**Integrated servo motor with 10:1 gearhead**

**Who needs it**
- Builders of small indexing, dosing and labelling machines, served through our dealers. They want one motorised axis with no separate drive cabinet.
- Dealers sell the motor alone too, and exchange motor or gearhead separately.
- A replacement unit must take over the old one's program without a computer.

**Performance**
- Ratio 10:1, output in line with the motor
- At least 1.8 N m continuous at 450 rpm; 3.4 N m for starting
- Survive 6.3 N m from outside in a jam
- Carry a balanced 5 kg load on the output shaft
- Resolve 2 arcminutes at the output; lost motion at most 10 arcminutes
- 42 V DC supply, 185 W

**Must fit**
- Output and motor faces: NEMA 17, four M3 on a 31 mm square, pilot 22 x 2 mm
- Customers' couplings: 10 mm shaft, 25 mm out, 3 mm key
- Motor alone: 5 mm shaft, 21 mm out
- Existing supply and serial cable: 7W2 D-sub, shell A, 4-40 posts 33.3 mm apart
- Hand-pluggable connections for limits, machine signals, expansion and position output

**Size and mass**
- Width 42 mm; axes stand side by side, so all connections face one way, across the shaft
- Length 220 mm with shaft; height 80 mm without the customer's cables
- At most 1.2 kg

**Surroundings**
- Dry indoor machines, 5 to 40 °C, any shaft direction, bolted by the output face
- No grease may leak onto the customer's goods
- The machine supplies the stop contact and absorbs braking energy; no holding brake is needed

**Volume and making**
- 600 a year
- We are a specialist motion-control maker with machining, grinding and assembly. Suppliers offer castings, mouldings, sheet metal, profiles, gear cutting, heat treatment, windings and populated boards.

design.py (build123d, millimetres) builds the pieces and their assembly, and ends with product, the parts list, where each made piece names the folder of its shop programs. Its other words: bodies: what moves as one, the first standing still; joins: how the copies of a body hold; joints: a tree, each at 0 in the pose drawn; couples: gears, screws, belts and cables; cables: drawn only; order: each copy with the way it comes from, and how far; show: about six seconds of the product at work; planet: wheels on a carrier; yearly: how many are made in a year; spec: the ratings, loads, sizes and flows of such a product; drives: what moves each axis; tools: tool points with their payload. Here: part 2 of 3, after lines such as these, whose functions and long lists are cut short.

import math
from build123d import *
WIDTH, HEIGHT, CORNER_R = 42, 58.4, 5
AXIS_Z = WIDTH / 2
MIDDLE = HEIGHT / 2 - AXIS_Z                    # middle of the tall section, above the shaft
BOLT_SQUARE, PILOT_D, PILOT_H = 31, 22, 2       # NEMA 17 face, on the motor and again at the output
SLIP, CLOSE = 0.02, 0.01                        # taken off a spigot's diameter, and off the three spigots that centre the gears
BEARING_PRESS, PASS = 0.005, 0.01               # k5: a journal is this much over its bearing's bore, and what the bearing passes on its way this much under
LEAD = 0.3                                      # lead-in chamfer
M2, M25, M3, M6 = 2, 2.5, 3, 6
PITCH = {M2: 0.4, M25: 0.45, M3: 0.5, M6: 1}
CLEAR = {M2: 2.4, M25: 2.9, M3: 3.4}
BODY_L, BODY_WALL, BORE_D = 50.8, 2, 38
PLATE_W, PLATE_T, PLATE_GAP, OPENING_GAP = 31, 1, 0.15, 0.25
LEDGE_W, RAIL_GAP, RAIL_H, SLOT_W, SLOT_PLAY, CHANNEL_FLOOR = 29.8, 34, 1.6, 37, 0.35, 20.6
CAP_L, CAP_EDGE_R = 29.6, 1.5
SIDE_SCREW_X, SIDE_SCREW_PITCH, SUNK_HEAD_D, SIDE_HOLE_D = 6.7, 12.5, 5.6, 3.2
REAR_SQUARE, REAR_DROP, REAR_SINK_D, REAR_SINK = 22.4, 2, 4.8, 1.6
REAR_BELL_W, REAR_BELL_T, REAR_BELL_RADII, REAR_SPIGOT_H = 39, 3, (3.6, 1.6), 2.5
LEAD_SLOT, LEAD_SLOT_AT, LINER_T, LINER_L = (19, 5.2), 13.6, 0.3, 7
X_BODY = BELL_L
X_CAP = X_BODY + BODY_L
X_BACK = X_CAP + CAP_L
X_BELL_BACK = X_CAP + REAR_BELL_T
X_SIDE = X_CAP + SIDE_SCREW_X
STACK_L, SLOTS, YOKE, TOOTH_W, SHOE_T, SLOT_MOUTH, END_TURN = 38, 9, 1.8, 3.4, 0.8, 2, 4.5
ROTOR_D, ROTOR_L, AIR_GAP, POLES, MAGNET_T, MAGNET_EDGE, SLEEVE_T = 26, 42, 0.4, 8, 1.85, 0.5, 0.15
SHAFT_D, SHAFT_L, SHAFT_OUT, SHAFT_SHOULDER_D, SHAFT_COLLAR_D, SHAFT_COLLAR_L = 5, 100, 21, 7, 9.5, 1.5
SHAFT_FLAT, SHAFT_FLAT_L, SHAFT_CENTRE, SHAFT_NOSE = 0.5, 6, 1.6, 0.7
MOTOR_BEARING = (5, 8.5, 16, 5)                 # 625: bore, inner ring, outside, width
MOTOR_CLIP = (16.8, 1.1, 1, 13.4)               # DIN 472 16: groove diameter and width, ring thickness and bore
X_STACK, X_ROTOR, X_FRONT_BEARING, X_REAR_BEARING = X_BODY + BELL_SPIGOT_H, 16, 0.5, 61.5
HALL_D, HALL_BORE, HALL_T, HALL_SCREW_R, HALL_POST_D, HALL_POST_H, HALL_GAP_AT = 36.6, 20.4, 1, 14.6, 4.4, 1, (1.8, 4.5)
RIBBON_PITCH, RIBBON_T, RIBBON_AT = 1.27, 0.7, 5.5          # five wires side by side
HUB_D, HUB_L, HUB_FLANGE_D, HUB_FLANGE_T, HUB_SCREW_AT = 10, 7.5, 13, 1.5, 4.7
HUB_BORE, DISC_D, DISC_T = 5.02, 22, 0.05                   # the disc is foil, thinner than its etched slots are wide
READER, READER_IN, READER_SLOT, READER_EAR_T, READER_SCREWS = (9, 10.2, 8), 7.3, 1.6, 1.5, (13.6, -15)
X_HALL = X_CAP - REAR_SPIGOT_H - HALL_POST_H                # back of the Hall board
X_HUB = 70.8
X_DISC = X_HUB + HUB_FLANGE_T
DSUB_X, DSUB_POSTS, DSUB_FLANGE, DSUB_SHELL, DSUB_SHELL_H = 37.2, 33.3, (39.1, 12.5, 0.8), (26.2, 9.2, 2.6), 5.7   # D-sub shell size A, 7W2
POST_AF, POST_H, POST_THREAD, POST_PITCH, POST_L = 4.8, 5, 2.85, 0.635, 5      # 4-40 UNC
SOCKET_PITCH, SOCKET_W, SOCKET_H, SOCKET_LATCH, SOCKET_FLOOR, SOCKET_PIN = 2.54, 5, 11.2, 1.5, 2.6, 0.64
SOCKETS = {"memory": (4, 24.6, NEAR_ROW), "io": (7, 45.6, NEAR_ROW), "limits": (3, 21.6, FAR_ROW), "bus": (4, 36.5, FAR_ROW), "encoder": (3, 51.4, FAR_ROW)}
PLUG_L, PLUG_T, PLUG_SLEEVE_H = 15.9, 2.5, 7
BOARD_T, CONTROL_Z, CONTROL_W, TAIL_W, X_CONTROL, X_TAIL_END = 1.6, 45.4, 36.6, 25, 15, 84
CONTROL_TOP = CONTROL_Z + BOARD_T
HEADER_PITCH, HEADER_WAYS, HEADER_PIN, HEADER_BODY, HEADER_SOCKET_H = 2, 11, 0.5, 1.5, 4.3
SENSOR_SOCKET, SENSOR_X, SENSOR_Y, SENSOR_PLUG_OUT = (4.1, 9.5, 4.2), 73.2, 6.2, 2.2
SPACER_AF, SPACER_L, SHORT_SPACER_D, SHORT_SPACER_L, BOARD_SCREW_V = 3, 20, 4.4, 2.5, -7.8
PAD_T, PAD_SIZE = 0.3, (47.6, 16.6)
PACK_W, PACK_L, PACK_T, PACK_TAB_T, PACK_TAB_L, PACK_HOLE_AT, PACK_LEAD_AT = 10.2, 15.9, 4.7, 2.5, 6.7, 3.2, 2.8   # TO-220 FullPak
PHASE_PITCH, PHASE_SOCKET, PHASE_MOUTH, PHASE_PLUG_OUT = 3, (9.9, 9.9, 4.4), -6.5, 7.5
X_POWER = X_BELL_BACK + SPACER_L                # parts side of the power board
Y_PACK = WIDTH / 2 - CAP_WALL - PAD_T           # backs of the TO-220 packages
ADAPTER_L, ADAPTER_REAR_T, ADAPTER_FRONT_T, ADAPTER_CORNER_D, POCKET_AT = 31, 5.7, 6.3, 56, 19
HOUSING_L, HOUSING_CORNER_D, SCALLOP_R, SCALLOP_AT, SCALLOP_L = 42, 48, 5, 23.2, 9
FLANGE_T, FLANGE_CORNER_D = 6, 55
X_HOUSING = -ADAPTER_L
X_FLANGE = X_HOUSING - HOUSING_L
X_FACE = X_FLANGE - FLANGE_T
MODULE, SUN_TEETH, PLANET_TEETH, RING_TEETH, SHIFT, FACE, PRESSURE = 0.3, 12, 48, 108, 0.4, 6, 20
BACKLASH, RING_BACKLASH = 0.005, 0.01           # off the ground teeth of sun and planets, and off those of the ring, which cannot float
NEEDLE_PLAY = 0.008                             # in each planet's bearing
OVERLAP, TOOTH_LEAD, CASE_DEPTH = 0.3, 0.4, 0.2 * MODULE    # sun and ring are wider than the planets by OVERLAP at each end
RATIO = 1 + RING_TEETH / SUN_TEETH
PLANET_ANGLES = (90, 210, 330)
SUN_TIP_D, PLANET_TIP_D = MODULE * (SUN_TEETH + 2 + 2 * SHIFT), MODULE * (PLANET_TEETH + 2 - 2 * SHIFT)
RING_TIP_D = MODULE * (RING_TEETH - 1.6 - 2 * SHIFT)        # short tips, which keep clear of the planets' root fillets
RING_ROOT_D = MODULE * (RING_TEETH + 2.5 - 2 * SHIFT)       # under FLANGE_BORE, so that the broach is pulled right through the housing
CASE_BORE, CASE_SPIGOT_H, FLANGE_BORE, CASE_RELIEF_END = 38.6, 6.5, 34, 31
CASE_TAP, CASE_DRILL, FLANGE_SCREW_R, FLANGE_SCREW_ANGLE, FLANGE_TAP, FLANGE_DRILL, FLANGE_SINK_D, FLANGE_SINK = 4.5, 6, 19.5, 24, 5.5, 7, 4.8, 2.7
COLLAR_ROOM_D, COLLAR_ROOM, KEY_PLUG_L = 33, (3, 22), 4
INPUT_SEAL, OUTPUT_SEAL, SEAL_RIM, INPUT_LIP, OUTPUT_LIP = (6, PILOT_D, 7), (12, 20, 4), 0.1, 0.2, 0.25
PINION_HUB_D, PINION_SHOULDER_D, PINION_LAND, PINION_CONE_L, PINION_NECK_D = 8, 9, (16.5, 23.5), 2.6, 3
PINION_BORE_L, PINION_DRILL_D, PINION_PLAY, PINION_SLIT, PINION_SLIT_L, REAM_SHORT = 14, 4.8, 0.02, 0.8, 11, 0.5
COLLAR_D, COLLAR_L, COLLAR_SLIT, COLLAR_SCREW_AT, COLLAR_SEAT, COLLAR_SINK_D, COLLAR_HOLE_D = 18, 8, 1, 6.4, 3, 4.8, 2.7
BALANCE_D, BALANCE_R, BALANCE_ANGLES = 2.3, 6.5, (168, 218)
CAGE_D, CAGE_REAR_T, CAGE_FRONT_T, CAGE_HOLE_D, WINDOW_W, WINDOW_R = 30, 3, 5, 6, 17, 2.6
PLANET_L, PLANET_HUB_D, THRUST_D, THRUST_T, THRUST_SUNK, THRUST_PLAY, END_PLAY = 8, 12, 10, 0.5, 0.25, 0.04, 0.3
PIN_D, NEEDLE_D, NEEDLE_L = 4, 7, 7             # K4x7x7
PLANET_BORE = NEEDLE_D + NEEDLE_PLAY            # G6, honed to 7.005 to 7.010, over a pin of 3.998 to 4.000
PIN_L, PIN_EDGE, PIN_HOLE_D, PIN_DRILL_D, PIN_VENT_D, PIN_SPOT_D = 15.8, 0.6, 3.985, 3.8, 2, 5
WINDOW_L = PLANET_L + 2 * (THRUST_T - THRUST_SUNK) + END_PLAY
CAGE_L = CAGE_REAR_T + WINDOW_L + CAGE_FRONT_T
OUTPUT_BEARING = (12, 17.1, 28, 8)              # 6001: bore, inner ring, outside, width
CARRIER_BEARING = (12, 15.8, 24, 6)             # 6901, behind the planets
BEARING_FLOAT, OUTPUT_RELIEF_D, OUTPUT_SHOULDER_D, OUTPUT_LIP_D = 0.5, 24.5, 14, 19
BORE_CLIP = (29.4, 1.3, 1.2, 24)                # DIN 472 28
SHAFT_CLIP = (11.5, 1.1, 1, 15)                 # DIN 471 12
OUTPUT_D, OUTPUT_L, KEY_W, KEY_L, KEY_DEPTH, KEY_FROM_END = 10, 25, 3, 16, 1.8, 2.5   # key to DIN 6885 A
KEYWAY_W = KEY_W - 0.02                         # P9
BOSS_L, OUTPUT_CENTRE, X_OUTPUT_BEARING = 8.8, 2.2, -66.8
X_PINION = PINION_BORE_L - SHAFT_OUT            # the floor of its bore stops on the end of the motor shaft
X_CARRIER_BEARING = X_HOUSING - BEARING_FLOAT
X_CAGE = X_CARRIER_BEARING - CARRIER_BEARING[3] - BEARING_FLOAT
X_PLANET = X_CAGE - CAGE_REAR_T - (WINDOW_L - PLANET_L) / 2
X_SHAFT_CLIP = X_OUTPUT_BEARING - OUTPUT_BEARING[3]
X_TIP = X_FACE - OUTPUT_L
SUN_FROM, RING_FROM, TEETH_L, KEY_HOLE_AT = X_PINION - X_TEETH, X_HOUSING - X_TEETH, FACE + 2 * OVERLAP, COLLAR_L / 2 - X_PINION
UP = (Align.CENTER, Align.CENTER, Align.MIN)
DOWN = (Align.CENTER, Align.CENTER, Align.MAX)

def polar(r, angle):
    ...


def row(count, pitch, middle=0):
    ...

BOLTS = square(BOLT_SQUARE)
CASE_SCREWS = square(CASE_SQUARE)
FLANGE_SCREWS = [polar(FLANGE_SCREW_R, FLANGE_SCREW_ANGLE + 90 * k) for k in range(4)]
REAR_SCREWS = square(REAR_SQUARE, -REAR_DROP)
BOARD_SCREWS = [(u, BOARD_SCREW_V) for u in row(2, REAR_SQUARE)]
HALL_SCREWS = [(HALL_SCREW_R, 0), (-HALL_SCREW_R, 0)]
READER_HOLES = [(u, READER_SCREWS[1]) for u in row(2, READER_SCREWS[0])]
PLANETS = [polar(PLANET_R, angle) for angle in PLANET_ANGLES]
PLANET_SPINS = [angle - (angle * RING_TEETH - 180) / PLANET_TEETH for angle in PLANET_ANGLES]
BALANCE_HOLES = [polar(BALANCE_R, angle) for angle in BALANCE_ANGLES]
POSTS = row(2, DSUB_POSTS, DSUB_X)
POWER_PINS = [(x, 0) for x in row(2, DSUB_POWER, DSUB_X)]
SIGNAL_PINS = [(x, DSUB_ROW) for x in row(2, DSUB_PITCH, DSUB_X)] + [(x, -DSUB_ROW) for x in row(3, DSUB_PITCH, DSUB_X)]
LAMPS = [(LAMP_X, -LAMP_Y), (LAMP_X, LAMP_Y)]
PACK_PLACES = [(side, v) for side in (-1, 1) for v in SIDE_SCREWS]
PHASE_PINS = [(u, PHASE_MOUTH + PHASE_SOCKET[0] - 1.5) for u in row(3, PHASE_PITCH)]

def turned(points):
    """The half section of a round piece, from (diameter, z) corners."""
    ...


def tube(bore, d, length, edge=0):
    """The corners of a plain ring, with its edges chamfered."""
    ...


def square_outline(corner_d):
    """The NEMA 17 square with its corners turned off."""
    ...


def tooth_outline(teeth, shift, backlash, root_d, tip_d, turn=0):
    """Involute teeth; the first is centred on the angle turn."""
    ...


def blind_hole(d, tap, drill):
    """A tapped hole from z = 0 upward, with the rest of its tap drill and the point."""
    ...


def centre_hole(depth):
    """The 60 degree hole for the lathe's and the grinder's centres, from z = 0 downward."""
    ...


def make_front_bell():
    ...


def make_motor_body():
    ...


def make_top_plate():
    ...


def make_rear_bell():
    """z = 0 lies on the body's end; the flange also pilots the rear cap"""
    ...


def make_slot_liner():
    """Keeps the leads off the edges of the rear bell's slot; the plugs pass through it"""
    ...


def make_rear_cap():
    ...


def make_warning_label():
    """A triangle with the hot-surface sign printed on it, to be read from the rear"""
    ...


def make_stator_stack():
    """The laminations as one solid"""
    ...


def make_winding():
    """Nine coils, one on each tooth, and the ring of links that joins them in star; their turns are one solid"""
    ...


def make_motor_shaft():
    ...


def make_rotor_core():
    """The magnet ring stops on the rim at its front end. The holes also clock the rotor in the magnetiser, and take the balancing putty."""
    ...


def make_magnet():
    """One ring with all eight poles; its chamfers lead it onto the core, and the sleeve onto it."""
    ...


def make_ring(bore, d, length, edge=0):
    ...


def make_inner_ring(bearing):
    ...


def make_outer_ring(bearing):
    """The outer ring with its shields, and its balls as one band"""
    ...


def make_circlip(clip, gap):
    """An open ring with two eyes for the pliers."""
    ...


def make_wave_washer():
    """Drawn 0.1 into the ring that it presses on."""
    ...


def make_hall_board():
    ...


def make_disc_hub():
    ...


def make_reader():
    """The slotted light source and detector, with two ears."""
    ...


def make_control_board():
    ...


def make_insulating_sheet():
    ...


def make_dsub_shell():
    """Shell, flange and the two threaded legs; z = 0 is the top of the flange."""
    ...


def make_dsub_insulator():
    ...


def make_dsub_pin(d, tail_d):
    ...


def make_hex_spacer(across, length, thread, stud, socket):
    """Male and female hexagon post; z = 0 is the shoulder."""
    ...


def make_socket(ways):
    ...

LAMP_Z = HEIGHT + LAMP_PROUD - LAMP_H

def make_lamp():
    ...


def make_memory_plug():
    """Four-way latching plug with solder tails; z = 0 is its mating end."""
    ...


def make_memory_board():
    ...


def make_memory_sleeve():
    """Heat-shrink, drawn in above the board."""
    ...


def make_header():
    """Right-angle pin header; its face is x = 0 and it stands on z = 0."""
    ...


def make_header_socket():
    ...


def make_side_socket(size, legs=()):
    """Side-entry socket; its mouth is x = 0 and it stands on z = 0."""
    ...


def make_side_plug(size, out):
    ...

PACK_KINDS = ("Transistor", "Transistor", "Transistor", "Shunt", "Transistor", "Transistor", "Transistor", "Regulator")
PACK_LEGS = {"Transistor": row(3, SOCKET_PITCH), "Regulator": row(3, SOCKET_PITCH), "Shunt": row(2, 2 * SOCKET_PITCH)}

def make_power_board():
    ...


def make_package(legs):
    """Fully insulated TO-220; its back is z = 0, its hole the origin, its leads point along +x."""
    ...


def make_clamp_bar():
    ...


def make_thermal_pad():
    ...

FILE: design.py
# ================================================================ gearhead; z points toward the output
def make_adapter():
    spigot_d, end, seat_d, pocket_l = CASE_BORE - CLOSE, ADAPTER_L + CASE_SPIGOT_H, CARRIER_BEARING[2], ADAPTER_L - ADAPTER_REAR_T - ADAPTER_FRONT_T
    with BuildPart() as adapter:
        extrude(square_outline(ADAPTER_CORNER_D), ADAPTER_REAR_T)
        with BuildSketch(Plane.XY.offset(ADAPTER_REAR_T)):      # the waist between the corner pockets
            Rectangle(WIDTH, WIDTH)
            Rectangle(2 * POCKET_AT, 2 * POCKET_AT, rotation=45, mode=Mode.INTERSECT)
        extrude(amount=pocket_l)
        with BuildSketch(Plane.XY.offset(ADAPTER_REAR_T + pocket_l)):
            add(square_outline(HOUSING_CORNER_D))
        extrude(amount=ADAPTER_FRONT_T)
        revolve(turned([(0, ADAPTER_L), (spigot_d, ADAPTER_L), (spigot_d, end - LEAD), (spigot_d - 2 * LEAD, end), (0, end)]), Axis.Z)
        # NEMA 17 pilot recess and the input seal's seat in one bore, room for the collar, and the seat of the carrier's rear bearing
        revolve(turned([(0, 0), (PILOT_D + 2 * LEAD, 0), (PILOT_D, LEAD), (PILOT_D, COLLAR_ROOM[0]), (COLLAR_ROOM_D, COLLAR_ROOM[0]), (COLLAR_ROOM_D, COLLAR_ROOM[1]), (PILOT_D, COLLAR_ROOM[1]),
                        (PILOT_D, ADAPTER_L - LEAD), (PILOT_D + 2 * LEAD, ADAPTER_L), (seat_d, ADAPTER_L), (seat_d, end - LEAD), (seat_d + 2 * LEAD, end), (0, end)]), Axis.Z, mode=Mode.SUBTRACT)
        with Locations(Location((0, 0, KEY_HOLE_AT), (90, 0, 0))):      # a key reaches the collar's screw from below
            Cylinder(M6 / 2, WIDTH, align=UP, mode=Mode.SUBTRACT)
        with Locations(*BOLTS):
            Cylinder(CLEAR[M3] / 2, ADAPTER_REAR_T, align=UP, mode=Mode.SUBTRACT)
        with Locations(*[(u, v, ADAPTER_L) for u, v in CASE_SCREWS]):
            Cylinder(CLEAR[M25] / 2, ADAPTER_FRONT_T, align=DOWN, mode=Mode.SUBTRACT)
    return adapter.part


def ring_outline():
    """The gaps of the ring gear, as the broach has them."""
    return tooth_outline(RING_TEETH, -SHIFT, -RING_BACKLASH, RING_TIP_D, RING_ROOT_D, 180 / RING_TEETH)


def housing_bore_profile():
    """From the motor's end: the adapter's seat, the teeth behind their lead-in, room for grease, and the flange's seat. Only the teeth stand in the broach's way."""
    lead, end = (CASE_BORE - RING_TIP_D) / 2, RING_FROM + TEETH_L
    return [(CASE_BORE + 2 * LEAD, 0), (CASE_BORE, LEAD), (CASE_BORE, RING_FROM - lead), (RING_TIP_D, RING_FROM), (RING_TIP_D, end), (CASE_BORE, end),
            (CASE_BORE, CASE_RELIEF_END), (FLANGE_BORE, CASE_RELIEF_END), (FLANGE_BORE, HOUSING_L - LEAD), (FLANGE_BORE + 2 * LEAD, HOUSING_L)]


def make_ring_housing():
    with BuildPart() as housing:
        extrude(square_outline(HOUSING_CORNER_D), HOUSING_L)
        revolve(turned([(0, 0), *housing_bore_profile(), (0, HOUSING_L)]), Axis.Z, mode=Mode.SUBTRACT)
        with BuildSketch(Plane.XY.offset(HOUSING_L)):       # scallops clear the ends of the mounting screws
            with PolarLocations(SCALLOP_AT + SCALLOP_R, 4, 45):
                SlotCenterToCenter(2 * SCALLOP_R, 2 * SCALLOP_R)
        extrude(amount=-SCALLOP_L, mode=Mode.SUBTRACT)
        with Locations(*CASE_SCREWS):
            add(blind_hole(M25, CASE_TAP, CASE_DRILL), mode=Mode.SUBTRACT)
        with Locations(*[Location((u, v, HOUSING_L), (180, 0, 0)) for u, v in FLANGE_SCREWS]):
            add(blind_hole(M25, FLANGE_TAP, FLANGE_DRILL), mode=Mode.SUBTRACT)
        extrude(ring_outline(), HOUSING_L, mode=Mode.SUBTRACT)
    return housing.part


def flange_profile():
    """The turned shape of the output flange; z = 0 lies on the housing."""
    boss_d, pilot_d, seat_d, end, seal_d = FLANGE_BORE - CLOSE, PILOT_D - SLIP, OUTPUT_BEARING[2], FLANGE_T + PILOT_H, OUTPUT_SEAL[1]
    groove, floor = X_FLANGE - X_OUTPUT_BEARING, X_FLANGE - X_SHAFT_CLIP
    outside = [(boss_d - 2 * LEAD, -BOSS_L), (boss_d, LEAD - BOSS_L), (boss_d, 0), (FLANGE_CORNER_D, 0), (FLANGE_CORNER_D, FLANGE_T), (pilot_d, FLANGE_T), (pilot_d, end - LEAD), (pilot_d - 2 * LEAD, end)]
    inside = [(seal_d + 2 * LEAD, end), (seal_d, end - LEAD), (seal_d, end - OUTPUT_SEAL[2]), (OUTPUT_LIP_D, end - OUTPUT_SEAL[2]), (OUTPUT_LIP_D, floor + 0.5), (OUTPUT_RELIEF_D, floor + 0.5), (OUTPUT_RELIEF_D, floor),
              (seat_d, floor), (seat_d, groove), (BORE_CLIP[0], groove), (BORE_CLIP[0], groove - BORE_CLIP[1]), (seat_d, groove - BORE_CLIP[1]), (seat_d, LEAD - BOSS_L), (seat_d + 2 * LEAD, -BOSS_L)]
    return outside + inside


def make_output_flange():
    with BuildPart() as flange:
        revolve(turned(flange_profile()), Axis.Z)       # bearing boss behind it and NEMA 17 pilot ahead
        Box(WIDTH, WIDTH, 3 * BOSS_L, mode=Mode.INTERSECT)
        with Locations(*BOLTS):     # NEMA 17: M3 through, for screws from the machine's side
            Cylinder(M3 / 2, FLANGE_T, align=UP, mode=Mode.SUBTRACT)
        with Locations(*[(u, v, FLANGE_T) for u, v in FLANGE_SCREWS]):
            CounterBoreHole(CLEAR[M25] / 2, FLANGE_SINK_D / 2, FLANGE_SINK, FLANGE_T)
    return flange.part


KEY_AT = X_CAGE - X_TIP - KEY_FROM_END - KEY_L / 2


def carrier_hub_profile():
    """The journal behind the cage, from its end."""
    journal_d, end = CARRIER_BEARING[0] + BEARING_PRESS, X_CAGE - X_CARRIER_BEARING
    return [(journal_d - 2 * LEAD, end), (journal_d, end + LEAD), (journal_d, -BEARING_FLOAT), (OUTPUT_SHOULDER_D, -BEARING_FLOAT), (OUTPUT_SHOULDER_D, 0)]


def carrier_profile():
    journal_d, land_d = OUTPUT_BEARING[0] + BEARING_PRESS, OUTPUT_SEAL[0] - PASS
    shoulder, groove, step, tip = X_CAGE - X_OUTPUT_BEARING, X_CAGE - X_SHAFT_CLIP, X_CAGE - X_FACE + PILOT_H + 1.5, X_CAGE - X_TIP
    return [(CAGE_D - 2 * LEAD, 0), (CAGE_D, LEAD), (CAGE_D, CAGE_L), (OUTPUT_SHOULDER_D, CAGE_L), (OUTPUT_SHOULDER_D, shoulder), (journal_d, shoulder), (journal_d, groove), (SHAFT_CLIP[0], groove),
            (SHAFT_CLIP[0], groove + SHAFT_CLIP[1]), (land_d, groove + SHAFT_CLIP[1]), (land_d, step - 1.2), (OUTPUT_SEAL[0] - 1, step), (OUTPUT_D, step), (OUTPUT_D, tip - 0.5), (OUTPUT_D - 1, tip)]


def make_carrier_shaft():
    """The planets' cage and the output shaft in one, with a bearing on each side of the planets"""
    end, floor = X_CAGE - X_CARRIER_BEARING, CAGE_REAR_T + WINDOW_L
    with BuildPart() as pin_hole:       # led in past the bearing's shoulder, reamed, with a floor that stops the pin and a vent to push it out by
        revolve(turned([(0, -BEARING_FLOAT), (PIN_SPOT_D, -BEARING_FLOAT), (PIN_SPOT_D, LEAD - (PIN_SPOT_D - PIN_HOLE_D) / 2), (PIN_HOLE_D, LEAD), (PIN_HOLE_D, PIN_L - REAM_SHORT),
                        (PIN_DRILL_D, PIN_L - REAM_SHORT), (PIN_DRILL_D, PIN_L), (PIN_VENT_D, PIN_L), (PIN_VENT_D, CAGE_L), (0, CAGE_L)]), Axis.Z)
    with BuildPart() as carrier:
        revolve(turned([(0, floor), (CAGE_HOLE_D, floor), (CAGE_HOLE_D, end + 2 * LEAD), (CAGE_HOLE_D + 4 * LEAD, end), *carrier_hub_profile(), *carrier_profile(), (0, X_CAGE - X_TIP)]), Axis.Z)
        for angle in PLANET_ANGLES:
            with BuildSketch(Plane((0, 0, CAGE_REAR_T + WINDOW_L / 2), x_dir=(0, 0, 1), z_dir=(*polar(1, angle), 0))):
                RectangleRounded(WINDOW_L, WINDOW_W, WINDOW_R)
            extrude(amount=CAGE_D, mode=Mode.SUBTRACT)
        with Locations((0, 0, X_CAGE - X_TIP)):
            add(centre_hole(OUTPUT_CENTRE), mode=Mode.SUBTRACT)
        with Locations(*PLANETS):
            add(pin_hole.part, mode=Mode.SUBTRACT)
        with BuildSketch(Plane((0, OUTPUT_D / 2 - KEY_DEPTH, KEY_AT), x_dir=(0, 0, 1), z_dir=(0, 1, 0))):
            SlotOverall(KEY_L, KEYWAY_W)
        extrude(amount=KEY_W, mode=Mode.SUBTRACT)
    return carrier.part


def make_pin():
    with BuildPart() as pin:
        Cylinder(PIN_D / 2, PIN_L, align=UP)
        chamfer(pin.edges().filter_by(GeomType.CIRCLE), PIN_EDGE)
    return pin.part


def make_key():
    with BuildPart() as key:
        with BuildSketch():
            SlotOverall(KEY_L, KEY_W)
        extrude(amount=KEY_W)
    return key.part


def planet_profile():
    """Half of the blank, from the bore over one end to the tips: a recess holds the thrust washer, and a chamfer leads the teeth into the ring."""
    recess_d, rim = THRUST_D + THRUST_PLAY, (PLANET_L - FACE) / 2
    return [(PLANET_BORE, THRUST_SUNK + LEAD), (PLANET_BORE + 2 * LEAD, THRUST_SUNK), (recess_d, THRUST_SUNK), (recess_d, 0), (PLANET_HUB_D, 0), (PLANET_HUB_D, rim),
            (PLANET_TIP_D - 2 * TOOTH_LEAD, rim), (PLANET_TIP_D, rim + TOOTH_LEAD)]


def make_planet():
    half = [*planet_profile()[:-1], (PLANET_TIP_D + 2 * TOOTH_LEAD, (PLANET_L - FACE) / 2 + 2 * TOOTH_LEAD)]
    with BuildPart() as planet:
        extrude(tooth_outline(PLANET_TEETH, -SHIFT, BACKLASH, PLANET_TIP_D - 4.5 * MODULE, PLANET_TIP_D), PLANET_L)
        revolve(turned([*half, *[(d, PLANET_L - z) for d, z in reversed(half)]]), Axis.Z, mode=Mode.INTERSECT)
    return planet.part


def pinion_profile():
    """A hub with a shoulder for the collar, the land for the input seal, and a neck for the hob and the grinding wheel to run out in."""
    hub_d, land_d, (land_from, land_to) = PINION_HUB_D - PINION_PLAY, INPUT_SEAL[0] - PASS, PINION_LAND
    return [(hub_d - 2 * LEAD, 0), (hub_d, LEAD), (hub_d, COLLAR_L), (PINION_SHOULDER_D, COLLAR_L), (PINION_SHOULDER_D, land_from - PINION_CONE_L), (land_d, land_from), (land_d, land_to),
            (PINION_NECK_D, land_to + PINION_CONE_L), (PINION_NECK_D, SUN_FROM)]


def make_sun_pinion():
    """It overhangs the motor's bearing far enough to centre itself between the planets"""
    reamed, tip = PINION_BORE_L - REAM_SHORT, SUN_FROM + TEETH_L
    with BuildPart() as pinion:
        revolve(turned([(0, PINION_BORE_L), (PINION_DRILL_D, PINION_BORE_L), (PINION_DRILL_D, reamed), (SHAFT_D, reamed), (SHAFT_D, LEAD), (SHAFT_D + 2 * LEAD, 0), *pinion_profile(), (0, SUN_FROM)]), Axis.Z)
        with BuildSketch(Plane.XY.offset(SUN_FROM)):
            add(tooth_outline(SUN_TEETH, SHIFT, BACKLASH, SUN_TIP_D - 4.5 * MODULE, SUN_TIP_D))
        extrude(amount=TEETH_L)
        revolve(turned([(SUN_TIP_D - 2 * TOOTH_LEAD, tip), (SUN_TIP_D + 2 * TOOTH_LEAD, tip - 2 * TOOTH_LEAD), (SUN_TIP_D + 2 * TOOTH_LEAD, tip)]), Axis.Z, mode=Mode.SUBTRACT)      # leads into the planets
        Box(2 * PINION_HUB_D, PINION_SLIT, PINION_SLIT_L, align=UP, mode=Mode.SUBTRACT)
    return pinion.part


def make_collar():
    """Slit clamp collar; the cheeks beside the counterbore carry the screw's pull, and two holes balance it with its screw"""
    with BuildPart() as collar:
        revolve(turned(tube(PINION_HUB_D, COLLAR_D, COLLAR_L, LEAD)), Axis.Z)
        Box(COLLAR_D, COLLAR_SLIT, COLLAR_L, align=(Align.MIN, Align.CENTER, Align.MIN), mode=Mode.SUBTRACT)
        with Locations(*BALANCE_HOLES):
            Cylinder(BALANCE_D / 2, COLLAR_L, align=UP, mode=Mode.SUBTRACT)
        with Locations(Location((COLLAR_SCREW_AT, 0, COLLAR_L / 2), (-90, 0, 0))):
            Cylinder(COLLAR_HOLE_D / 2, COLLAR_D, align=UP, mode=Mode.SUBTRACT)
            Cylinder(M25 / 2, COLLAR_D, align=DOWN, mode=Mode.SUBTRACT)
            with Locations((0, 0, COLLAR_SEAT)):
                Cylinder(COLLAR_SINK_D / 2, COLLAR_D, align=UP, mode=Mode.SUBTRACT)
    return collar.part


def make_seal(size, lip):
    """Radial lip seal, its lip toward +z. Rim and lip are drawn free: the seat and the shaft squeeze their rubber."""
    bore, d, width = size
    rim_d, lip_d = d + 2 * SEAL_RIM, bore - 2 * lip
    with BuildPart() as seal:
        revolve(turned([(bore + 1, 0), (rim_d, 0), (rim_d, width), (d - 2, width), (d - 2, 1), (bore + 2.6, 1), (bore + 2.6, 0.8 * width), (bore + 0.8, 0.8 * width), (lip_d, 0.68 * width), (lip_d, 0.58 * width), (bore + 1, 0.4 * width)]), Axis.Z)
    return seal.part

# ================================================================ screws
def make_screw(d, length, head, key=0, cross=0):
    """head: the corners of the head's half section from the shank outward; key: hexagon socket; cross: span of a cross recess."""
    top, tip = head[-1][1], 0.6 * PITCH[d]
    with BuildPart() as screw:
        revolve(turned([(0, -length), (d - 2 * tip, -length), (d, tip - length), *head, (0, top)]), Axis.Z)
        if key:
            with BuildSketch(Plane.XY.offset(top)):
                RegularPolygon(key / 2, 6, major_radius=False)
            extrude(amount=-0.45 * d, mode=Mode.SUBTRACT)
        if cross:
            with BuildSketch(Plane.XZ, Plane.YZ):
                Polygon((-cross / 2, top), (-0.1 * d, top - 0.5 * cross), (0.1 * d, top - 0.5 * cross), (cross / 2, top), align=None)
            extrude(amount=0.11 * d, both=True, mode=Mode.SUBTRACT)
    return screw.part


def make_cap_screw(d, length):
    head_d, key = {M25: (4.5, 2), M3: (5.5, 2.5)}[d]
    return make_screw(d, length, [(d, 0), (head_d, 0), (head_d, 0.9 * d), (head_d - 0.2 * d, d)], key=key)


def make_pan_screw(length):
    return make_screw(M2, length, [(M2, 0), (4, 0), (4, 0.7), (3.4, 1.25), (2.4, 1.6)], cross=2.1)


def make_sunk_screw(length):
    return make_screw(M3, length, [(M3, (M3 - SUNK_HEAD_D) / 2), (SUNK_HEAD_D, 0)], cross=3.2)


# ================================================================ places
def rearward(x, u=0, v=0, spin=0):
    """On or beside the shaft's axis, with the piece's z toward the rear cap."""
    return Plane((x, u, AXIS_Z + v), x_dir=(0, 1, 0), z_dir=(1, 0, 0)).location * Rot(0, 0, spin)


def forward(x, u=0, v=0, spin=0):
    """The same with the piece's z toward the output."""
    return Plane((x, -u, AXIS_Z + v), x_dir=(0, -1, 0), z_dir=(-1, 0, 0)).location * Rot(0, 0, spin)


def inward(side, y, v, x_dir=(1, 0, 0)):
    """On a side wall of the cap, at the row of screws, with the piece's z toward the middle."""
    return Plane((X_SIDE, side * y, AXIS_Z + v), x_dir=x_dir, z_dir=(0, -side, 0)).location


Z_PLUG = CONTROL_TOP + SOCKET_FLOOR
SIDES = (-1, 1)

if __name__ == "__main__":
    motor_inner, motor_outer = make_inner_ring(MOTOR_BEARING), make_outer_ring(MOTOR_BEARING)
    planet, lamp, clamp_bar, thermal_pad = make_planet(), make_lamp(), make_clamp_bar(), make_thermal_pad()
    pin, needles, thrust_washer = make_pin(), make_ring(PIN_D + NEEDLE_PLAY, PLANET_BORE, NEEDLE_L), make_ring(PIN_D + 0.2, THRUST_D, THRUST_T, 0.1)
    power_pin, signal_pin = make_dsub_pin(3.6, 2), make_dsub_pin(1, 0.7)
    hex_post, long_spacer = make_hex_spacer(POST_AF, POST_H, POST_THREAD, POST_L, 4), make_hex_spacer(SPACER_AF, SPACER_L, M2, 4, 7)
    short_spacer = make_ring(2.25, SHORT_SPACER_D, SHORT_SPACER_L)
    sockets = {ways: make_socket(ways) for ways in (3, 4, 7)}
    sensor_socket, sensor_plug = make_side_socket(SENSOR_SOCKET), make_side_plug(SENSOR_SOCKET, SENSOR_PLUG_OUT)
    packages = {kind: make_package(legs) for kind, legs in PACK_LEGS.items()}
    tie_screw, side_screw = make_sunk_screw(60), make_sunk_screw(8)
    rear_screw, small_screw = make_pan_screw(10), make_pan_screw(5)
    motor_screw, case_screw, short_screw = make_cap_screw(M3, 10), make_cap_screw(M25, 10), make_cap_screw(M25, 8)
    on_dsub, on_plug = Pos(DSUB_X, 0, HEIGHT - PLATE_T), Pos(*SOCKETS["memory"][1:], Z_PLUG)
    under_tail = [Location((SENSOR_X, side * SENSOR_Y, CONTROL_Z), (180, 0, 0)) for side in SIDES]
    on_phase, on_collar = forward(X_POWER, 0, PHASE_MOUTH, -90), forward(X_PINION)
    packs = {kind: [inward(side, Y_PACK, v) for k, (side, v) in zip(PACK_KINDS, PACK_PLACES) if k == kind] for kind in PACK_LEGS}

    assembly = Compound(children=[
        rearward(X_BODY) * make_motor_body(),  # Motor body-1
        rearward(0) * make_front_bell(),  # Front bell-1
        rearward(X_CAP) * make_rear_bell(),  # Rear bell-1
        rearward(X_CAP - REAR_SPIGOT_H, 0, LEAD_SLOT_AT) * make_slot_liner(),  # Slot liner-1
        rearward(X_CAP) * make_rear_cap(),  # Rear cap-1
        Pos(X_CAP + (CAP_L - CAP_EDGE_R) / 2, 0, HEIGHT) * make_warning_label(),  # Warning label-1
        Pos(0, 0, HEIGHT - PLATE_T) * make_top_plate(),  # Top plate-1
        *[rearward(X_BELL_BACK, u, v) * tie_screw for u, v in BOLTS],  # Tie screw
        rearward(X_STACK) * make_stator_stack(),  # Stator stack-1
        rearward(X_STACK) * make_winding(),  # Stator winding-1
        rearward(0) * make_motor_shaft(),  # Motor shaft-1
        rearward(X_ROTOR) * make_rotor_core(),  # Rotor core-1
        rearward(X_ROTOR) * make_magnet(),  # Rotor magnet-1
        rearward(X_ROTOR) * make_ring(ROTOR_D - 2 * SLEEVE_T, ROTOR_D, ROTOR_L),  # Rotor sleeve-1
        *[rearward(x) * motor_inner for x in (X_FRONT_BEARING, X_REAR_BEARING)],  # Motor bearing inner ring
        *[rearward(x) * motor_outer for x in (X_FRONT_BEARING, X_REAR_BEARING)],  # Motor bearing outer ring
        forward(X_FRONT_BEARING) * make_circlip(MOTOR_CLIP, 3),  # Motor circlip-1
        rearward(X_REAR_BEARING + MOTOR_BEARING[3]) * make_wave_washer(),  # Wave washer-1
        forward(X_HALL) * make_hall_board(),  # Hall board-1
        *[forward(X_HALL - HALL_T, u, v) * small_screw for u, v in HALL_SCREWS],  # Sensor screw
        rearward(X_HUB) * make_disc_hub(),  # Disc hub-1
        rearward(X_DISC) * make_ring(HUB_D + 0.04, DISC_D, DISC_T),  # Code disc-1
        Pos(X_HUB + HUB_SCREW_AT, 0, AXIS_Z + SHAFT_D / 2 - SHAFT_FLAT + 3) * make_screw(M25, 3, [(M25, 0)], key=1.3),  # Set screw-1
        rearward(X_BELL_BACK) * make_reader(),  # Encoder reader-1
        *[rearward(X_BELL_BACK + READER_EAR_T, u, v) * small_screw for u, v in READER_HOLES],  # Sensor screw
        Pos(X_BODY + BODY_L / 2, 0, AXIS_Z + CHANNEL_FLOOR) * make_insulating_sheet(),  # Insulating sheet-1
        Pos(0, 0, CONTROL_Z) * make_control_board(),  # Control board-1
        on_dsub * make_dsub_shell(),  # D-sub shell-1
        on_dsub * make_dsub_insulator(),  # D-sub insulator-1
        *[Pos(x, y, HEIGHT - PLATE_T) * power_pin for x, y in POWER_PINS],  # D-sub power pin
        *[Pos(x, y, HEIGHT - PLATE_T) * signal_pin for x, y in SIGNAL_PINS],  # D-sub signal pin
        *[Pos(x, 0, HEIGHT) * hex_post for x in POSTS],  # Hex post
        *[Pos(x, y, CONTROL_TOP) * sockets[3] for ways, x, y in SOCKETS.values() if ways == 3],  # Three-way socket
        *[Pos(x, y, CONTROL_TOP) * sockets[4] for ways, x, y in SOCKETS.values() if ways == 4],  # Four-way socket
        *[Pos(x, y, CONTROL_TOP) * sockets[7] for ways, x, y in SOCKETS.values() if ways == 7],  # Seven-way socket
        *[Pos(x, y, LAMP_Z) * lamp for x, y in LAMPS],  # Status LED
        on_plug * make_memory_plug(),  # Memory plug-1
        on_plug * Location((0, 0.95, PLUG_L), (90, 0, 0)) * make_memory_board(),  # Memory board-1
        on_plug * Pos(0, 0, PLUG_L) * make_memory_sleeve(),  # Memory sleeve-1
        Pos(X_TAIL_END, 0, CONTROL_TOP) * make_header(),  # Board header-1
        *[place * sensor_socket for place in under_tail],  # Sensor socket
        *[place * sensor_plug for place in under_tail],  # Sensor plug
        *[rearward(X_BELL_BACK, u, v) * long_spacer for u, v in REAR_SCREWS + BOARD_SCREWS],  # Long spacer
        forward(X_POWER + BOARD_T) * make_power_board(),  # Power board-1
        *[rearward(X_POWER + BOARD_T, u, v) * short_spacer for u, v in REAR_SCREWS],  # Short spacer
        *[rearward(X_POWER + BOARD_T, u, v) * small_screw for u, v in BOARD_SCREWS],  # Board screw
        forward(X_POWER, 0, CONTROL_TOP - AXIS_Z + HEADER_PITCH) * make_header_socket(),  # Header socket-1
        on_phase * make_side_socket(PHASE_SOCKET, [(PHASE_MOUTH - v, u) for u, v in PHASE_PINS]),  # Phase socket-1
        on_phase * make_side_plug(PHASE_SOCKET, PHASE_PLUG_OUT),  # Phase plug-1
        *[place * packages["Transistor"] for place in packs["Transistor"]],  # Transistor
        *[place * packages["Regulator"] for place in packs["Regulator"]],  # Regulator
        *[place * packages["Shunt"] for place in packs["Shunt"]],  # Shunt
        *[inward(side, Y_PACK + PAD_T, MIDDLE, (0, 0, -side)) * thermal_pad for side in SIDES],  # Thermal pad
        *[inward(side, Y_PACK - PACK_TAB_T, MIDDLE, (0, 0, 1)) * clamp_bar for side in SIDES],  # Clamp bar
        *[inward(side, WIDTH / 2, v) * Rot(180, 0, 0) * side_screw for side, v in PACK_PLACES],  # Side screw
        *[rearward(X_BACK - REAR_SINK, u, v) * rear_screw for u, v in REAR_SCREWS],  # Rear screw
        forward(X_PINION) * make_sun_pinion(),  # Sun pinion-1
        on_collar * make_collar(),  # Collar-1
        on_collar * Location((COLLAR_SCREW_AT, COLLAR_SEAT, COLLAR_L / 2), (-90, 0, 0)) * short_screw,  # Collar screw-1
        forward(0) * make_adapter(),  # Adapter-1
        forward(X_HOUSING + INPUT_SEAL[2]) * make_seal(INPUT_SEAL, INPUT_LIP),  # Input seal-1
        Location((-KEY_HOLE_AT, 0, LEAD), (180, 0, 0)) * make_screw(M6, KEY_PLUG_L, [(M6, 0)], key=3),  # Screw plug-1
        *[forward(-ADAPTER_REAR_T, u, v) * motor_screw for u, v in BOLTS],  # Motor screw
        *[rearward(X_HOUSING + ADAPTER_FRONT_T, u, v) * case_screw for u, v in CASE_SCREWS],  # Case screw
        forward(X_HOUSING) * make_ring_housing(),  # Ring housing-1
        forward(X_FLANGE) * make_output_flange(),  # Output flange-1
        *[forward(X_FACE + FLANGE_SINK, u, v) * short_screw for u, v in FLANGE_SCREWS],  # Flange screw
        forward(X_CAGE) * make_carrier_shaft(),  # Carrier shaft-1
        *[forward(X_PLANET, u, v, spin) * planet for (u, v), spin in zip(PLANETS, PLANET_SPINS)],  # Planet
        *[forward(X_CAGE, u, v) * pin for u, v in PLANETS],  # Planet pin
        *[forward(X_PLANET - (PLANET_L - NEEDLE_L) / 2, u, v) * needles for u, v in PLANETS],  # Needle cage
        *[forward(x, u, v) * thrust_washer for u, v in PLANETS for x in (X_PLANET - THRUST_SUNK + THRUST_T, X_PLANET - PLANET_L + THRUST_SUNK)],  # Thrust washer
        forward(X_CARRIER_BEARING) * make_inner_ring(CARRIER_BEARING),  # Carrier bearing inner ring-1
        forward(X_CARRIER_BEARING) * make_outer_ring(CARRIER_BEARING),  # Carrier bearing outer ring-1
        forward(X_OUTPUT_BEARING) * make_inner_ring(OUTPUT_BEARING),  # Output bearing inner ring-1
        forward(X_OUTPUT_BEARING) * make_outer_ring(OUTPUT_BEARING),  # Output bearing outer ring-1
        rearward(X_OUTPUT_BEARING) * make_circlip(BORE_CLIP, 5),  # Bore circlip-1
        forward(X_SHAFT_CLIP) * make_circlip(SHAFT_CLIP, 1.5),  # Shaft circlip-1
        rearward(X_FACE - PILOT_H) * make_seal(OUTPUT_SEAL, OUTPUT_LIP),  # Output seal-1
        Pos(X_CAGE - KEY_AT, 0, AXIS_Z + OUTPUT_D / 2 - KEY_DEPTH) * make_key(),  # Key-1
    ])


# ================================================================ the product
def made(folder, material, finish, **more):
    return {"folder": folder, "material": material, "finish": finish, **more}


def bought(name, material, finish, grams, **more):
    return {"bought": name, "material": material, "finish": finish, "grams": grams, **more}


def thread(male, d, pitch, start, end, u=0):
    return {"male": male, "d": d, "pitch": pitch, "from": [u, 0, start], "to": [u, 0, end]}


def copies(name, count, first=1):
    return [f"{name}-{k}" for k in range(first, first + count)]


def put(names, way=None, travel=30, **more):
    step = {"put": [names] if isinstance(names, str) else names, **more}
    return {**step, "from": list(way), "travel": travel} if way else step


def cable(d, colour, *points):
    """points: (x, y, height above the shaft, direction)"""
    return {"d": d, "finish": colour, "through": [["frame", [x, y, AXIS_Z + v], list(way)] for x, y, v, way in points]}


REAR, FRONT, ABOVE, BELOW, NEAR, FAR = (1, 0, 0), (-1, 0, 0), (0, 0, 1), (0, 0, -1), (0, -1, 0), (0, 1, 0)
ALUMINIUM, BLACK, SILVER = "aluminium 6061-T6", "#1c1b20 anodised", "aluminium"
STATOR = "wound frameless brushless motor stator 38 x 38, keyed, 9 slots, 48 V 145 W, 3.8 A, 6.9 A peak"
DSUB = "combination D-sub plug 7W2, shell A, upright, 10 A power contacts"
DSUB_PARTS = ["D-sub shell-1", "D-sub insulator-1", *copies("D-sub power pin", 2), *copies("D-sub signal pin", 5)]
TOP_SOCKETS = [*copies("Three-way socket", 2), *copies("Four-way socket", 2), "Seven-way socket-1"]
PACKAGE_ROWS = ([*copies("Transistor", 3), "Shunt-1"], [*copies("Transistor", 3, 4), "Regulator-1"])
PACKAGES = sum(PACKAGE_ROWS, [])
CARRIER_RINGS = ["Output bearing inner ring-1", "Carrier bearing inner ring-1"]
X_PLUG_END, V_PLUG, BEND, X_LOOP = SENSOR_X + SENSOR_PLUG_OUT, CONTROL_Z - AXIS_Z - SENSOR_SOCKET[2] / 2, 2.3, 78.5
X_PHASE, V_PHASE, PHASE_BEND = X_POWER - PHASE_SOCKET[2] / 2, PHASE_MOUTH - PHASE_PLUG_OUT, 4
X_READER_END, X_LINER_END = X_BELL_BACK + READER[2], X_CAP - REAR_SPIGOT_H + LINER_L
PHASE_LEADS, V_LEADS, Y_ENCODER = row(3, 1.4, 5.8), 14.3, 8.6


def bearing_rings(kind, k):
    return [f"{kind} bearing outer ring-{k}", f"{kind} bearing inner ring-{k}"]


product = {
    "name": "Integrated servo motor, NEMA 17, with 10:1 planetary gearhead",
    "yearly": 600,
    "pieces": {
        "Motor body": made("motor_body", "aluminium 6063-T6", BLACK),
        "Front bell": made("front_bell", ALUMINIUM, BLACK),
        "Rear bell": made("rear_bell", ALUMINIUM, SILVER),
        "Rear cap": made("rear_cap", ALUMINIUM, BLACK),
        "Top plate": made("top_plate", "aluminium 5052-H32", BLACK),
        "Motor shaft": made("motor_shaft", "stainless steel 303", "stainless steel"),
        "Rotor core": made("rotor_core", "free-cutting steel 11SMnPb30", "steel"),
        "Disc hub": made("disc_hub", ALUMINIUM, SILVER),
        "Clamp bar": made("clamp_bar", "stainless steel 303", "stainless steel"),
        "Thermal pad": made("thermal_pad", "PET", "grey plastic"),      # filled polyester sheet, 0.9 W/m K, sticky on one side
        "Insulating sheet": made("insulating_sheet", "PET", "white plastic"),
        "Control board": made("control_board", "FR4", "green plastic"),
        "Power board": made("power_board", "FR4", "green plastic"),
        "Hall board": made("hall_board", "FR4", "green plastic"),
        "Memory board": made("memory_board", "FR4", "green plastic"),
        "Adapter": made("adapter", ALUMINIUM, SILVER),
        "Ring housing": made("ring_housing", "alloy steel 42CrMo4", "blackened steel"),
        "Output flange": made("output_flange", ALUMINIUM, SILVER),
        "Carrier shaft": made("carrier_shaft", "stainless steel 303", "stainless steel"),
        "Planet": made("planet", "case-hardening steel 16MnCr5", "steel"),
        "Sun pinion": made("sun_pinion", "case-hardening steel 16MnCr5", "steel"),
        "Collar": made("collar", "free-cutting steel 11SMnPb30", "blackened steel"),
        "Slot liner": bought("silicone sleeving, 13 bore x 0.3, cut 7 long and laid flat", "silicone", "white rubber", 0.1),
        "Warning label": bought("self-adhesive polyester warning label, hot surface, ISO 7010 W017, triangle of 25 side", "PET", "yellow plastic", 0.04),
        "Stator stack": bought(STATOR, "steel", "steel", 100),
        "Stator winding": bought(STATOR, "copper", "copper", 34),
        "Rotor magnet": bought("radially oriented neodymium ring magnet N42SH for a motor rotor, 25.7 x 22 x 42, 8 poles", "steel", "nickel", 42),
        "Rotor sleeve": bought("glass-fibre rotor sleeve 26 x 0.15 x 42", "PA6-GF30", "#b9a463 plastic", 1),
        "Motor bearing inner ring": {"bought": "BEARING 625"},
        "Motor bearing outer ring": {"bought": "BEARING 625"},
        "Output bearing inner ring": {"bought": "BEARING 6001"},
        "Output bearing outer ring": {"bought": "BEARING 6001"},
        "Carrier bearing inner ring": {"bought": "BEARING 6901"},
        "Carrier bearing outer ring": {"bought": "BEARING 6901"},
        "Motor circlip": bought("circlip DIN 472 16 x 1", "spring steel", "blackened steel", 0.6, flexible=True),
        "Bore circlip": bought("circlip DIN 472 28 x 1.2", "spring steel", "blackened steel", 1.8, flexible=True),
        "Shaft circlip": bought("circlip DIN 471 12 x 1", "spring steel", "blackened steel", 0.5, flexible=True),
        "Wave washer": bought("bearing preload wave washer 13 x 15.7 x 0.2, free height 1.5, 15 N", "spring steel", "steel", 0.1, flexible=True),
        "Planet pin": bought("hardened and ground pin: needle roller DIN 5402 4 x 15.8 G2, 3.998 to 4.000, 60 HRC", "bearing steel 100Cr6", "steel", 1.5),
        "Needle cage": bought("needle roller bearing cage K4x7x7", "bearing steel 100Cr6", "steel", 0.5),
        "Thrust washer": bought("hardened thrust washer 4.2 x 10 x 0.5", "spring steel", "steel", 0.25),
        "Input seal": bought("radial shaft seal 6 x 22 x 7 NBR, springless low-drag grease lip", "rubber NBR", "black rubber", 4),
        "Output seal": bought("radial shaft seal 12 x 20 x 4 NBR", "rubber NBR", "black rubber", 2),
        "Key": bought("parallel key DIN 6885 A 3 x 3 x 16", "steel C45", "steel", 1.1),
        "Code disc": bought("etched code disc 22 x 10 x 0.05, 500 lines with index", "stainless steel 304", "stainless steel", 0.12),
        "Encoder reader": bought("optical encoder reader module, 500 lines, A B and index, 5 V 20 mA, with lead", "PBT-GF30", "black plastic", 1.5),
        "D-sub shell": bought(DSUB, "steel", "nickel", 5, threads=[thread(False, POST_THREAD, POST_PITCH, 0, -POST_L - 1, x - DSUB_X) for x in POSTS]),
        "D-sub insulator": bought(DSUB, "PBT-GF30", "#2b3f9e plastic", 2),
        "D-sub power pin": bought(DSUB, "brass", "gold", 1.2),
        "D-sub signal pin": bought(DSUB, "brass", "gold", 0.1),
        "Hex post": bought("D-sub jack post 4-40 x 5", "brass", "nickel", 0.8, threads=[thread(True, POST_THREAD, POST_PITCH, 0, -POST_L)]),
        "Three-way socket": bought("latching shrouded header socket, 3-way, 2.54 pitch, 3 A", "PBT-GF30", "black plastic", 0.7),
        "Four-way socket": bought("latching shrouded header socket, 4-way, 2.54 pitch, 3 A", "PBT-GF30", "black plastic", 0.9),
        "Seven-way socket": bought("latching shrouded header socket, 7-way, 2.54 pitch, 3 A", "PBT-GF30", "black plastic", 1.4),
        "Status LED": bought("frosted leaded LED, 5 mm, 2 V 10 mA", "acrylic", "#c9cacc plastic", 0.3),
        "Memory plug": bought("latching plug, 4-way, 2.54 pitch, with solder tails", "PBT-GF30", "black plastic", 0.7),
        "Memory sleeve": bought("heat-shrink sleeve 9.5, 7 long", "TPE", "#4a9be0 plastic", 0.1),
        "Board header": bought("right-angle pin header connector 2 x 11, 2 mm pitch, 2 A a pin", "PBT-GF30", "black plastic", 0.8),
        "Header socket": bought("socket strip connector 2 x 11, 2 mm pitch, 2 A a pin", "PBT-GF30", "black plastic", 0.7),
        "Sensor socket": bought("keyed side-entry socket, 5-way, 1.25 pitch, 1 A", "PA6", "white plastic", 0.2),
        "Sensor plug": bought("keyed crimp plug, 5-way, 1.25 pitch, 1 A", "PA6", "white plastic", 0.1),
        "Phase socket": bought("keyed side-entry power socket, 3-way, 3 mm pitch, 7 A", "PA6", "black plastic", 0.7),
        "Phase plug": bought("keyed crimp power plug, 3-way, 3 mm pitch, 7 A", "PA6", "black plastic", 0.7),
        "Transistor": bought("MOSFET IRFI540N, 100 V 20 A, insulated TO-220", "bakelite", "black plastic", 2),
        "Regulator": bought("voltage regulator LM317P, insulated TO-220, set to 12 V", "bakelite", "black plastic", 2),
        "Shunt": bought("current shunt resistor 20 milliohm 15 W, insulated TO-220", "bakelite", "black plastic", 2),
        "Long spacer": bought("hexagon spacer M2 x 20, male and female", "brass", "brass", 1.2, threads=[thread(True, M2, PITCH[M2], 0, -4), thread(False, M2, PITCH[M2], SPACER_L, SPACER_L - 7)]),
        "Short spacer": bought("solder-on board spacer 4.4 x 2.25 x 2.5", "brass", "tin", 0.25),
        "Side screw": bought("cross-recessed countersunk screw DIN 965 M3 x 8", "steel", "blackened steel", 0.45, threads=[thread(True, M3, PITCH[M3], (M3 - SUNK_HEAD_D) / 2, -8)]),
        "Tie screw": bought("cross-recessed countersunk screw DIN 965 M3 x 60", "steel", "zinc steel", 2.8, threads=[thread(True, M3, PITCH[M3], -40, -60)]),
        "Rear screw": {"bought": "ISO7045 M2x10", "finish": "stainless steel"},
        "Sensor screw": {"bought": "ISO7045 M2x5"},
        "Board screw": {"bought": "ISO7045 M2x5"},
        "Screw plug": {"bought": "ISO4026 M6x4"},
        "Set screw": {"bought": "ISO4026 M2.5x3"},
        "Motor screw": {"bought": "ISO4762 M3x10", "finish": "blackened steel"},
        "Case screw": {"bought": "ISO4762 M2.5x10", "finish": "blackened steel"},
        "Flange screw": {"bought": "ISO4762 M2.5x8", "finish": "blackened steel"},
        "Collar screw": {"bought": "ISO4762 M2.5x8", "finish": "blackened steel"},
    },
    "bodies": {
        "frame": ["Motor body-1"],
        "output": ["Carrier shaft-1", "Key-1", "Shaft circlip-1", *CARRIER_RINGS, *copies("Planet pin", 3)],
        "rotor": ["Motor shaft-1", "Rotor core-1", "Rotor magnet-1", "Rotor sleeve-1", *copies("Motor bearing inner ring", 2), "Disc hub-1", "Code disc-1", "Set screw-1", "Sun pinion-1", "Collar-1", "Collar screw-1"],
        **{f"planet {k}": [f"Planet-{k}", f"Needle cage-{k}", *copies("Thrust washer", 2, 2 * k - 1)] for k in (1, 2, 3)},
    },
    # Every screw goes in with medium threadlocker. The bearings' outer rings slide in their seats, between shoulders and circlips or the wave washer;
    # that of the carrier's rear bearing is free to float.
    "joins": [
        ["Stator stack-1", "Motor body-1", "glue"],
        ["Insulating sheet-1", "Motor body-1", "glue"],
        ["Rotor core-1", "Motor shaft-1", "press"],
        *[["Rotor magnet-1", other, "glue"] for other in ("Rotor core-1", "Rotor sleeve-1")],
        *[[name, "Motor shaft-1", "press"] for name in copies("Motor bearing inner ring", 2)],
        ["Slot liner-1", "Rear bell-1", "glue"],      # silicone sealant, which also holds the leads in the liner
        ["Code disc-1", "Disc hub-1", "glue"],
        ["Warning label-1", "Rear cap-1", "glue"],
        ["Collar-1", "Sun pinion-1", "clamp"],
        ["Sun pinion-1", "Motor shaft-1", "clamp"],
        *[[name, "Control board-1", "solder"] for name in ["D-sub shell-1", *TOP_SOCKETS, *copies("Status LED", 2), "Board header-1", *copies("Sensor socket", 2)]],
        *[[name, "Power board-1", "solder"] for name in [*PACKAGES, *copies("Short spacer", 4), "Header socket-1", "Phase socket-1"]],
        # Pads and clamp bars are stuck to the packages, so that the cap comes off and goes on by itself
        *[[f"{piece}-{k}", name, "glue"] for piece in ("Thermal pad", "Clamp bar") for k, names in enumerate(PACKAGE_ROWS, 1) for name in names],
        ["Memory board-1", "Memory plug-1", "solder"],
        ["Memory sleeve-1", "Memory plug-1", "glue"],      # adhesive-lined and shrunk on
        # Plugs come out by hand: their contacts' springs and their latches hold them
        ["Memory plug-1", "Four-way socket-1", "press"],
        *[[f"Sensor plug-{k}", f"Sensor socket-{k}", "press"] for k in (1, 2)],
        ["Phase plug-1", "Phase socket-1", "press"],
        ["Input seal-1", "Adapter-1", "press"],
        ["Output seal-1", "Output flange-1", "press"],
        *[[name, "Carrier shaft-1", "press"] for name in [*CARRIER_RINGS, *copies("Planet pin", 3), "Key-1"]],
        *[[name, f"Planet-{k}", "glue"] for k in (1, 2, 3) for name in copies("Thrust washer", 2, 2 * k - 1)],      # retaining compound; the washers shut the needles in
    ],
    "joints": [
        {"name": "output", "type": "hinge", "on": "frame", "moves": "output", "at": [X_OUTPUT_BEARING, 0, AXIS_Z], "axis": FRONT},
        {"name": "rotor", "type": "hinge", "on": "frame", "moves": "rotor", "at": [X_ROTOR, 0, AXIS_Z], "axis": FRONT},
        *[{"name": f"planet {k}", "type": "hinge", "on": "output", "moves": f"planet {k}", "at": [X_PLANET - PLANET_L / 2, -u, AXIS_Z + v], "axis": FRONT} for k, (u, v) in enumerate(PLANETS, 1)],
    ],
    "couples": [
        *[{"follows": f"planet {k}", "drive": "output", "ratio": -RING_TEETH / PLANET_TEETH, "between": [f"Planet-{k}", "Ring housing-1"], "planet": True} for k in (1, 2, 3)],
        {"follows": "rotor", "drive": "output", "ratio": RATIO, "between": ["Sun pinion-1", "Planet-1"], "planet": True},
    ],
    # 0.24 and 0.43 N m at the rotor, through 10:1 at 90%; 5,000 rpm at the rotor.
    "drives": [{"joint": "output", "by": ["Stator stack-1", "Rotor magnet-1"], "rated": 2.16, "peak": 3.87, "speed": 3000, "brake": False}],
    # The payload is a balanced load on the output shaft
    "tools": [{"on": "Carrier shaft-1", "at": [X_CAGE - KEY_AT, 0, AXIS_Z], "payload_kg": 5}],

    # Rails
    #   42 V (20 to 48) from the 6 A transformer supply outside -> D-sub A1 and A2 -> 6.3 A fuse -> transistor against reversed leads -> four header pins -> power board; 3.8 A, 4.7 A peak
    #     The SMCJ48A surge diode holds the bus under 78 V; every part on it bears 80 V or more. Bus capacitors: 47 uF polymer (3 A of ripple) and seven ceramics.
    #   12 V, 40 mA: LM317 on the power board, behind 150 ohm and a 47 V clamp to ground, for the three IR2104 gate drivers and the 78L05 of the current sensors and the trip
    #   5 V, 0.5 A: LM5164 (100 V) on the control board, for processor, RS-232, Hall board, encoder, memory plug and the top sockets
    # Motor: six IRFI540N (100 V, 20 A), each pair with its own pulse and enable line -> a two-way ACS711 current sensor in each phase -> 7 A phase plug
    #   -> three 0.5 mm2 leads through the rear bell's slot; 3.8 A, 6.9 A peak, which the processor holds in driving and in braking
    # Trip, without the processor: 12.5 A either way in a phase, 9 A in the shunt or 52 V on the bus opens all six transistors, and the motor coasts at 33 V at most
    # Hall board: five-way flat cable through the same slot, untwisted, pin 1 to pin 1 -> near sensor socket -> processor's interrupt inputs
    # Encoder reader: five-way flat cable -> far sensor socket -> processor's quadrature inputs
    # Phase currents, bus divider and thermistor: header -> converter inputs; the limit inputs are on the front three-way socket
    # No brake and no fan. The machine's stop button cuts the supply ahead of the D-sub; the switched braking resistor, outside, stays on the motor's side of that contact.
    "cables": [
        # The phase leads run down past the shaft's end with 9 of slack, and turn up into their plug
        *[cable(1.3, colour, (X_STACK + STACK_L + END_TURN, y, V_LEADS, REAR), (X_PHASE - 2 * PHASE_BEND, y, V_LEADS, REAR), (X_PHASE - PHASE_BEND, y, V_LEADS - PHASE_BEND, BELOW),
                (X_PHASE - PHASE_BEND, y, V_PHASE + 3 * PHASE_BEND, BELOW), (X_PHASE - 2 * PHASE_BEND, pin_y, V_PHASE, BELOW), (X_PHASE - PHASE_BEND, pin_y, V_PHASE - PHASE_BEND, REAR), (X_PHASE, pin_y, V_PHASE, ABOVE))
          for y, pin_y, colour in zip(PHASE_LEADS, row(3, PHASE_PITCH), ("red rubber", "yellow rubber", "blue rubber"))],
        cable(RIBBON_T, "grey rubber", (X_HALL, -RIBBON_AT, LEAD_SLOT_AT, REAR), (X_LINER_END, -RIBBON_AT, LEAD_SLOT_AT, REAR), (X_PLUG_END, -SENSOR_Y, V_PLUG - 2 * BEND, REAR), (X_LOOP, -SENSOR_Y, V_PLUG - 2 * BEND, REAR),
              (X_LOOP + BEND, -SENSOR_Y, V_PLUG - BEND, ABOVE), (X_LOOP, -SENSOR_Y, V_PLUG, FRONT), (X_PLUG_END, -SENSOR_Y, V_PLUG, FRONT)),
        cable(RIBBON_T, "grey rubber", (X_READER_END - 1.6, READER[0] / 2, READER_SCREWS[1], FAR), (X_READER_END, Y_ENCODER, READER_SCREWS[1] + 2 * BEND, ABOVE), (X_LOOP, Y_ENCODER, 0, ABOVE),
              (X_LOOP + BEND, Y_ENCODER, V_LEADS, ABOVE), (X_LOOP + BEND, SENSOR_Y + 1, V_PLUG - BEND, ABOVE), (X_LOOP, SENSOR_Y, V_PLUG, FRONT), (X_PLUG_END, SENSOR_Y, V_PLUG, FRONT)),
    ],
    "order": [
        put("Motor body-1"),
        {"group": "front bell", "steps": [put("Front bell-1"), put(bearing_rings("Motor", 1), FRONT, 10), put("Motor circlip-1", FRONT, 5)]},
        put("@front bell", FRONT, 10),
        put(["Stator stack-1", "Stator winding-1"], REAR, 60),      # along its keyway, down onto the front bell's spigot
        put("Insulating sheet-1", REAR, 55),
        # The rotor is magnetised after bonding, and then balanced in two planes
        {"group": "rotor", "steps": [put("Motor shaft-1"), put("Rotor core-1", FRONT, 85), put("Rotor magnet-1", REAR, 70), put("Rotor sleeve-1", REAR, 70), put(bearing_rings("Motor", 2), REAR, 20)]},
        put("@rotor", REAR, 90),
        {"group": "rear bell", "steps": [put("Rear bell-1"), put("Slot liner-1", REAR, 8), put("Hall board-1", FRONT, 10), put(copies("Sensor screw", 2), FRONT, 10), put("Wave washer-1", FRONT, 10)]},
        put("@rear bell", REAR, 25),      # the phase plug goes through the slot first
        put(copies("Tie screw", 4), REAR, 65),
        {"group": "code disc", "steps": [put("Disc hub-1"), put("Code disc-1", REAR, 10)]},
        put("@code disc", REAR, 12),
        put("Set screw-1", ABOVE, 8),
        put("Encoder reader-1", BELOW, 20),
        put(copies("Sensor screw", 2, 3), REAR, 15),
        put(copies("Long spacer", 6), REAR, 15),
        {"group": "controller", "steps": [
            put("Control board-1"), put(DSUB_PARTS, ABOVE, 10), put(TOP_SOCKETS, ABOVE, 10), put(copies("Status LED", 2), ABOVE, 10),
            put("Board header-1", ABOVE, 10), put(copies("Sensor socket", 2), BELOW, 10)]},
        put("@controller", REAR, 80),
        put("Top plate-1", ABOVE, 10),
        put(copies("Hex post", 2), ABOVE, 10),
        put(copies("Sensor plug", 2), path=[[3.1, 0, 0], [0, 0, -2], [20, 0, 0]]),
        # The packages are soldered in a jig that sets their holes from the ends of the short spacers, and leans each row 0.2 inward
        {"group": "amplifier", "steps": [
            put("Power board-1"), put(copies("Short spacer", 4), REAR, 10), put(["Header socket-1", "Phase socket-1"], FRONT, 10), put(PACKAGES, FRONT, 10),
            put(copies("Clamp bar", 2), FRONT, 15), put("Thermal pad-1", NEAR, 5), put("Thermal pad-2", FAR, 5)]},
        put("@amplifier", REAR, 30),
        put(copies("Board screw", 2), REAR, 10),
        put("Phase plug-1", BELOW, 15),      # from the open underside, with the board screwed down
        # The cap passes clear of the leaning rows; the side screws then draw them against its walls, which bends their leads by under one degree
        put("Rear cap-1", REAR, 30),
        put(copies("Rear screw", 4), REAR, 14),
        put(copies("Side screw", 4), NEAR, 12),
        put(copies("Side screw", 4, 5), FAR, 12),
        put("Warning label-1", ABOVE, 10),
        {"group": "pinion", "steps": [put("Sun pinion-1"), put("Collar-1", REAR, 12)]},
        put("@pinion", FRONT, 20),
        put("Collar screw-1", ABOVE, 12),
        *[{"group": f"planet {k}", "steps": [put(f"Planet-{k}"), put(f"Needle cage-{k}", REAR, 14), put(f"Thrust washer-{2 * k - 1}", REAR, 5), put(f"Thrust washer-{2 * k}", FRONT, 5)]} for k in (1, 2, 3)],
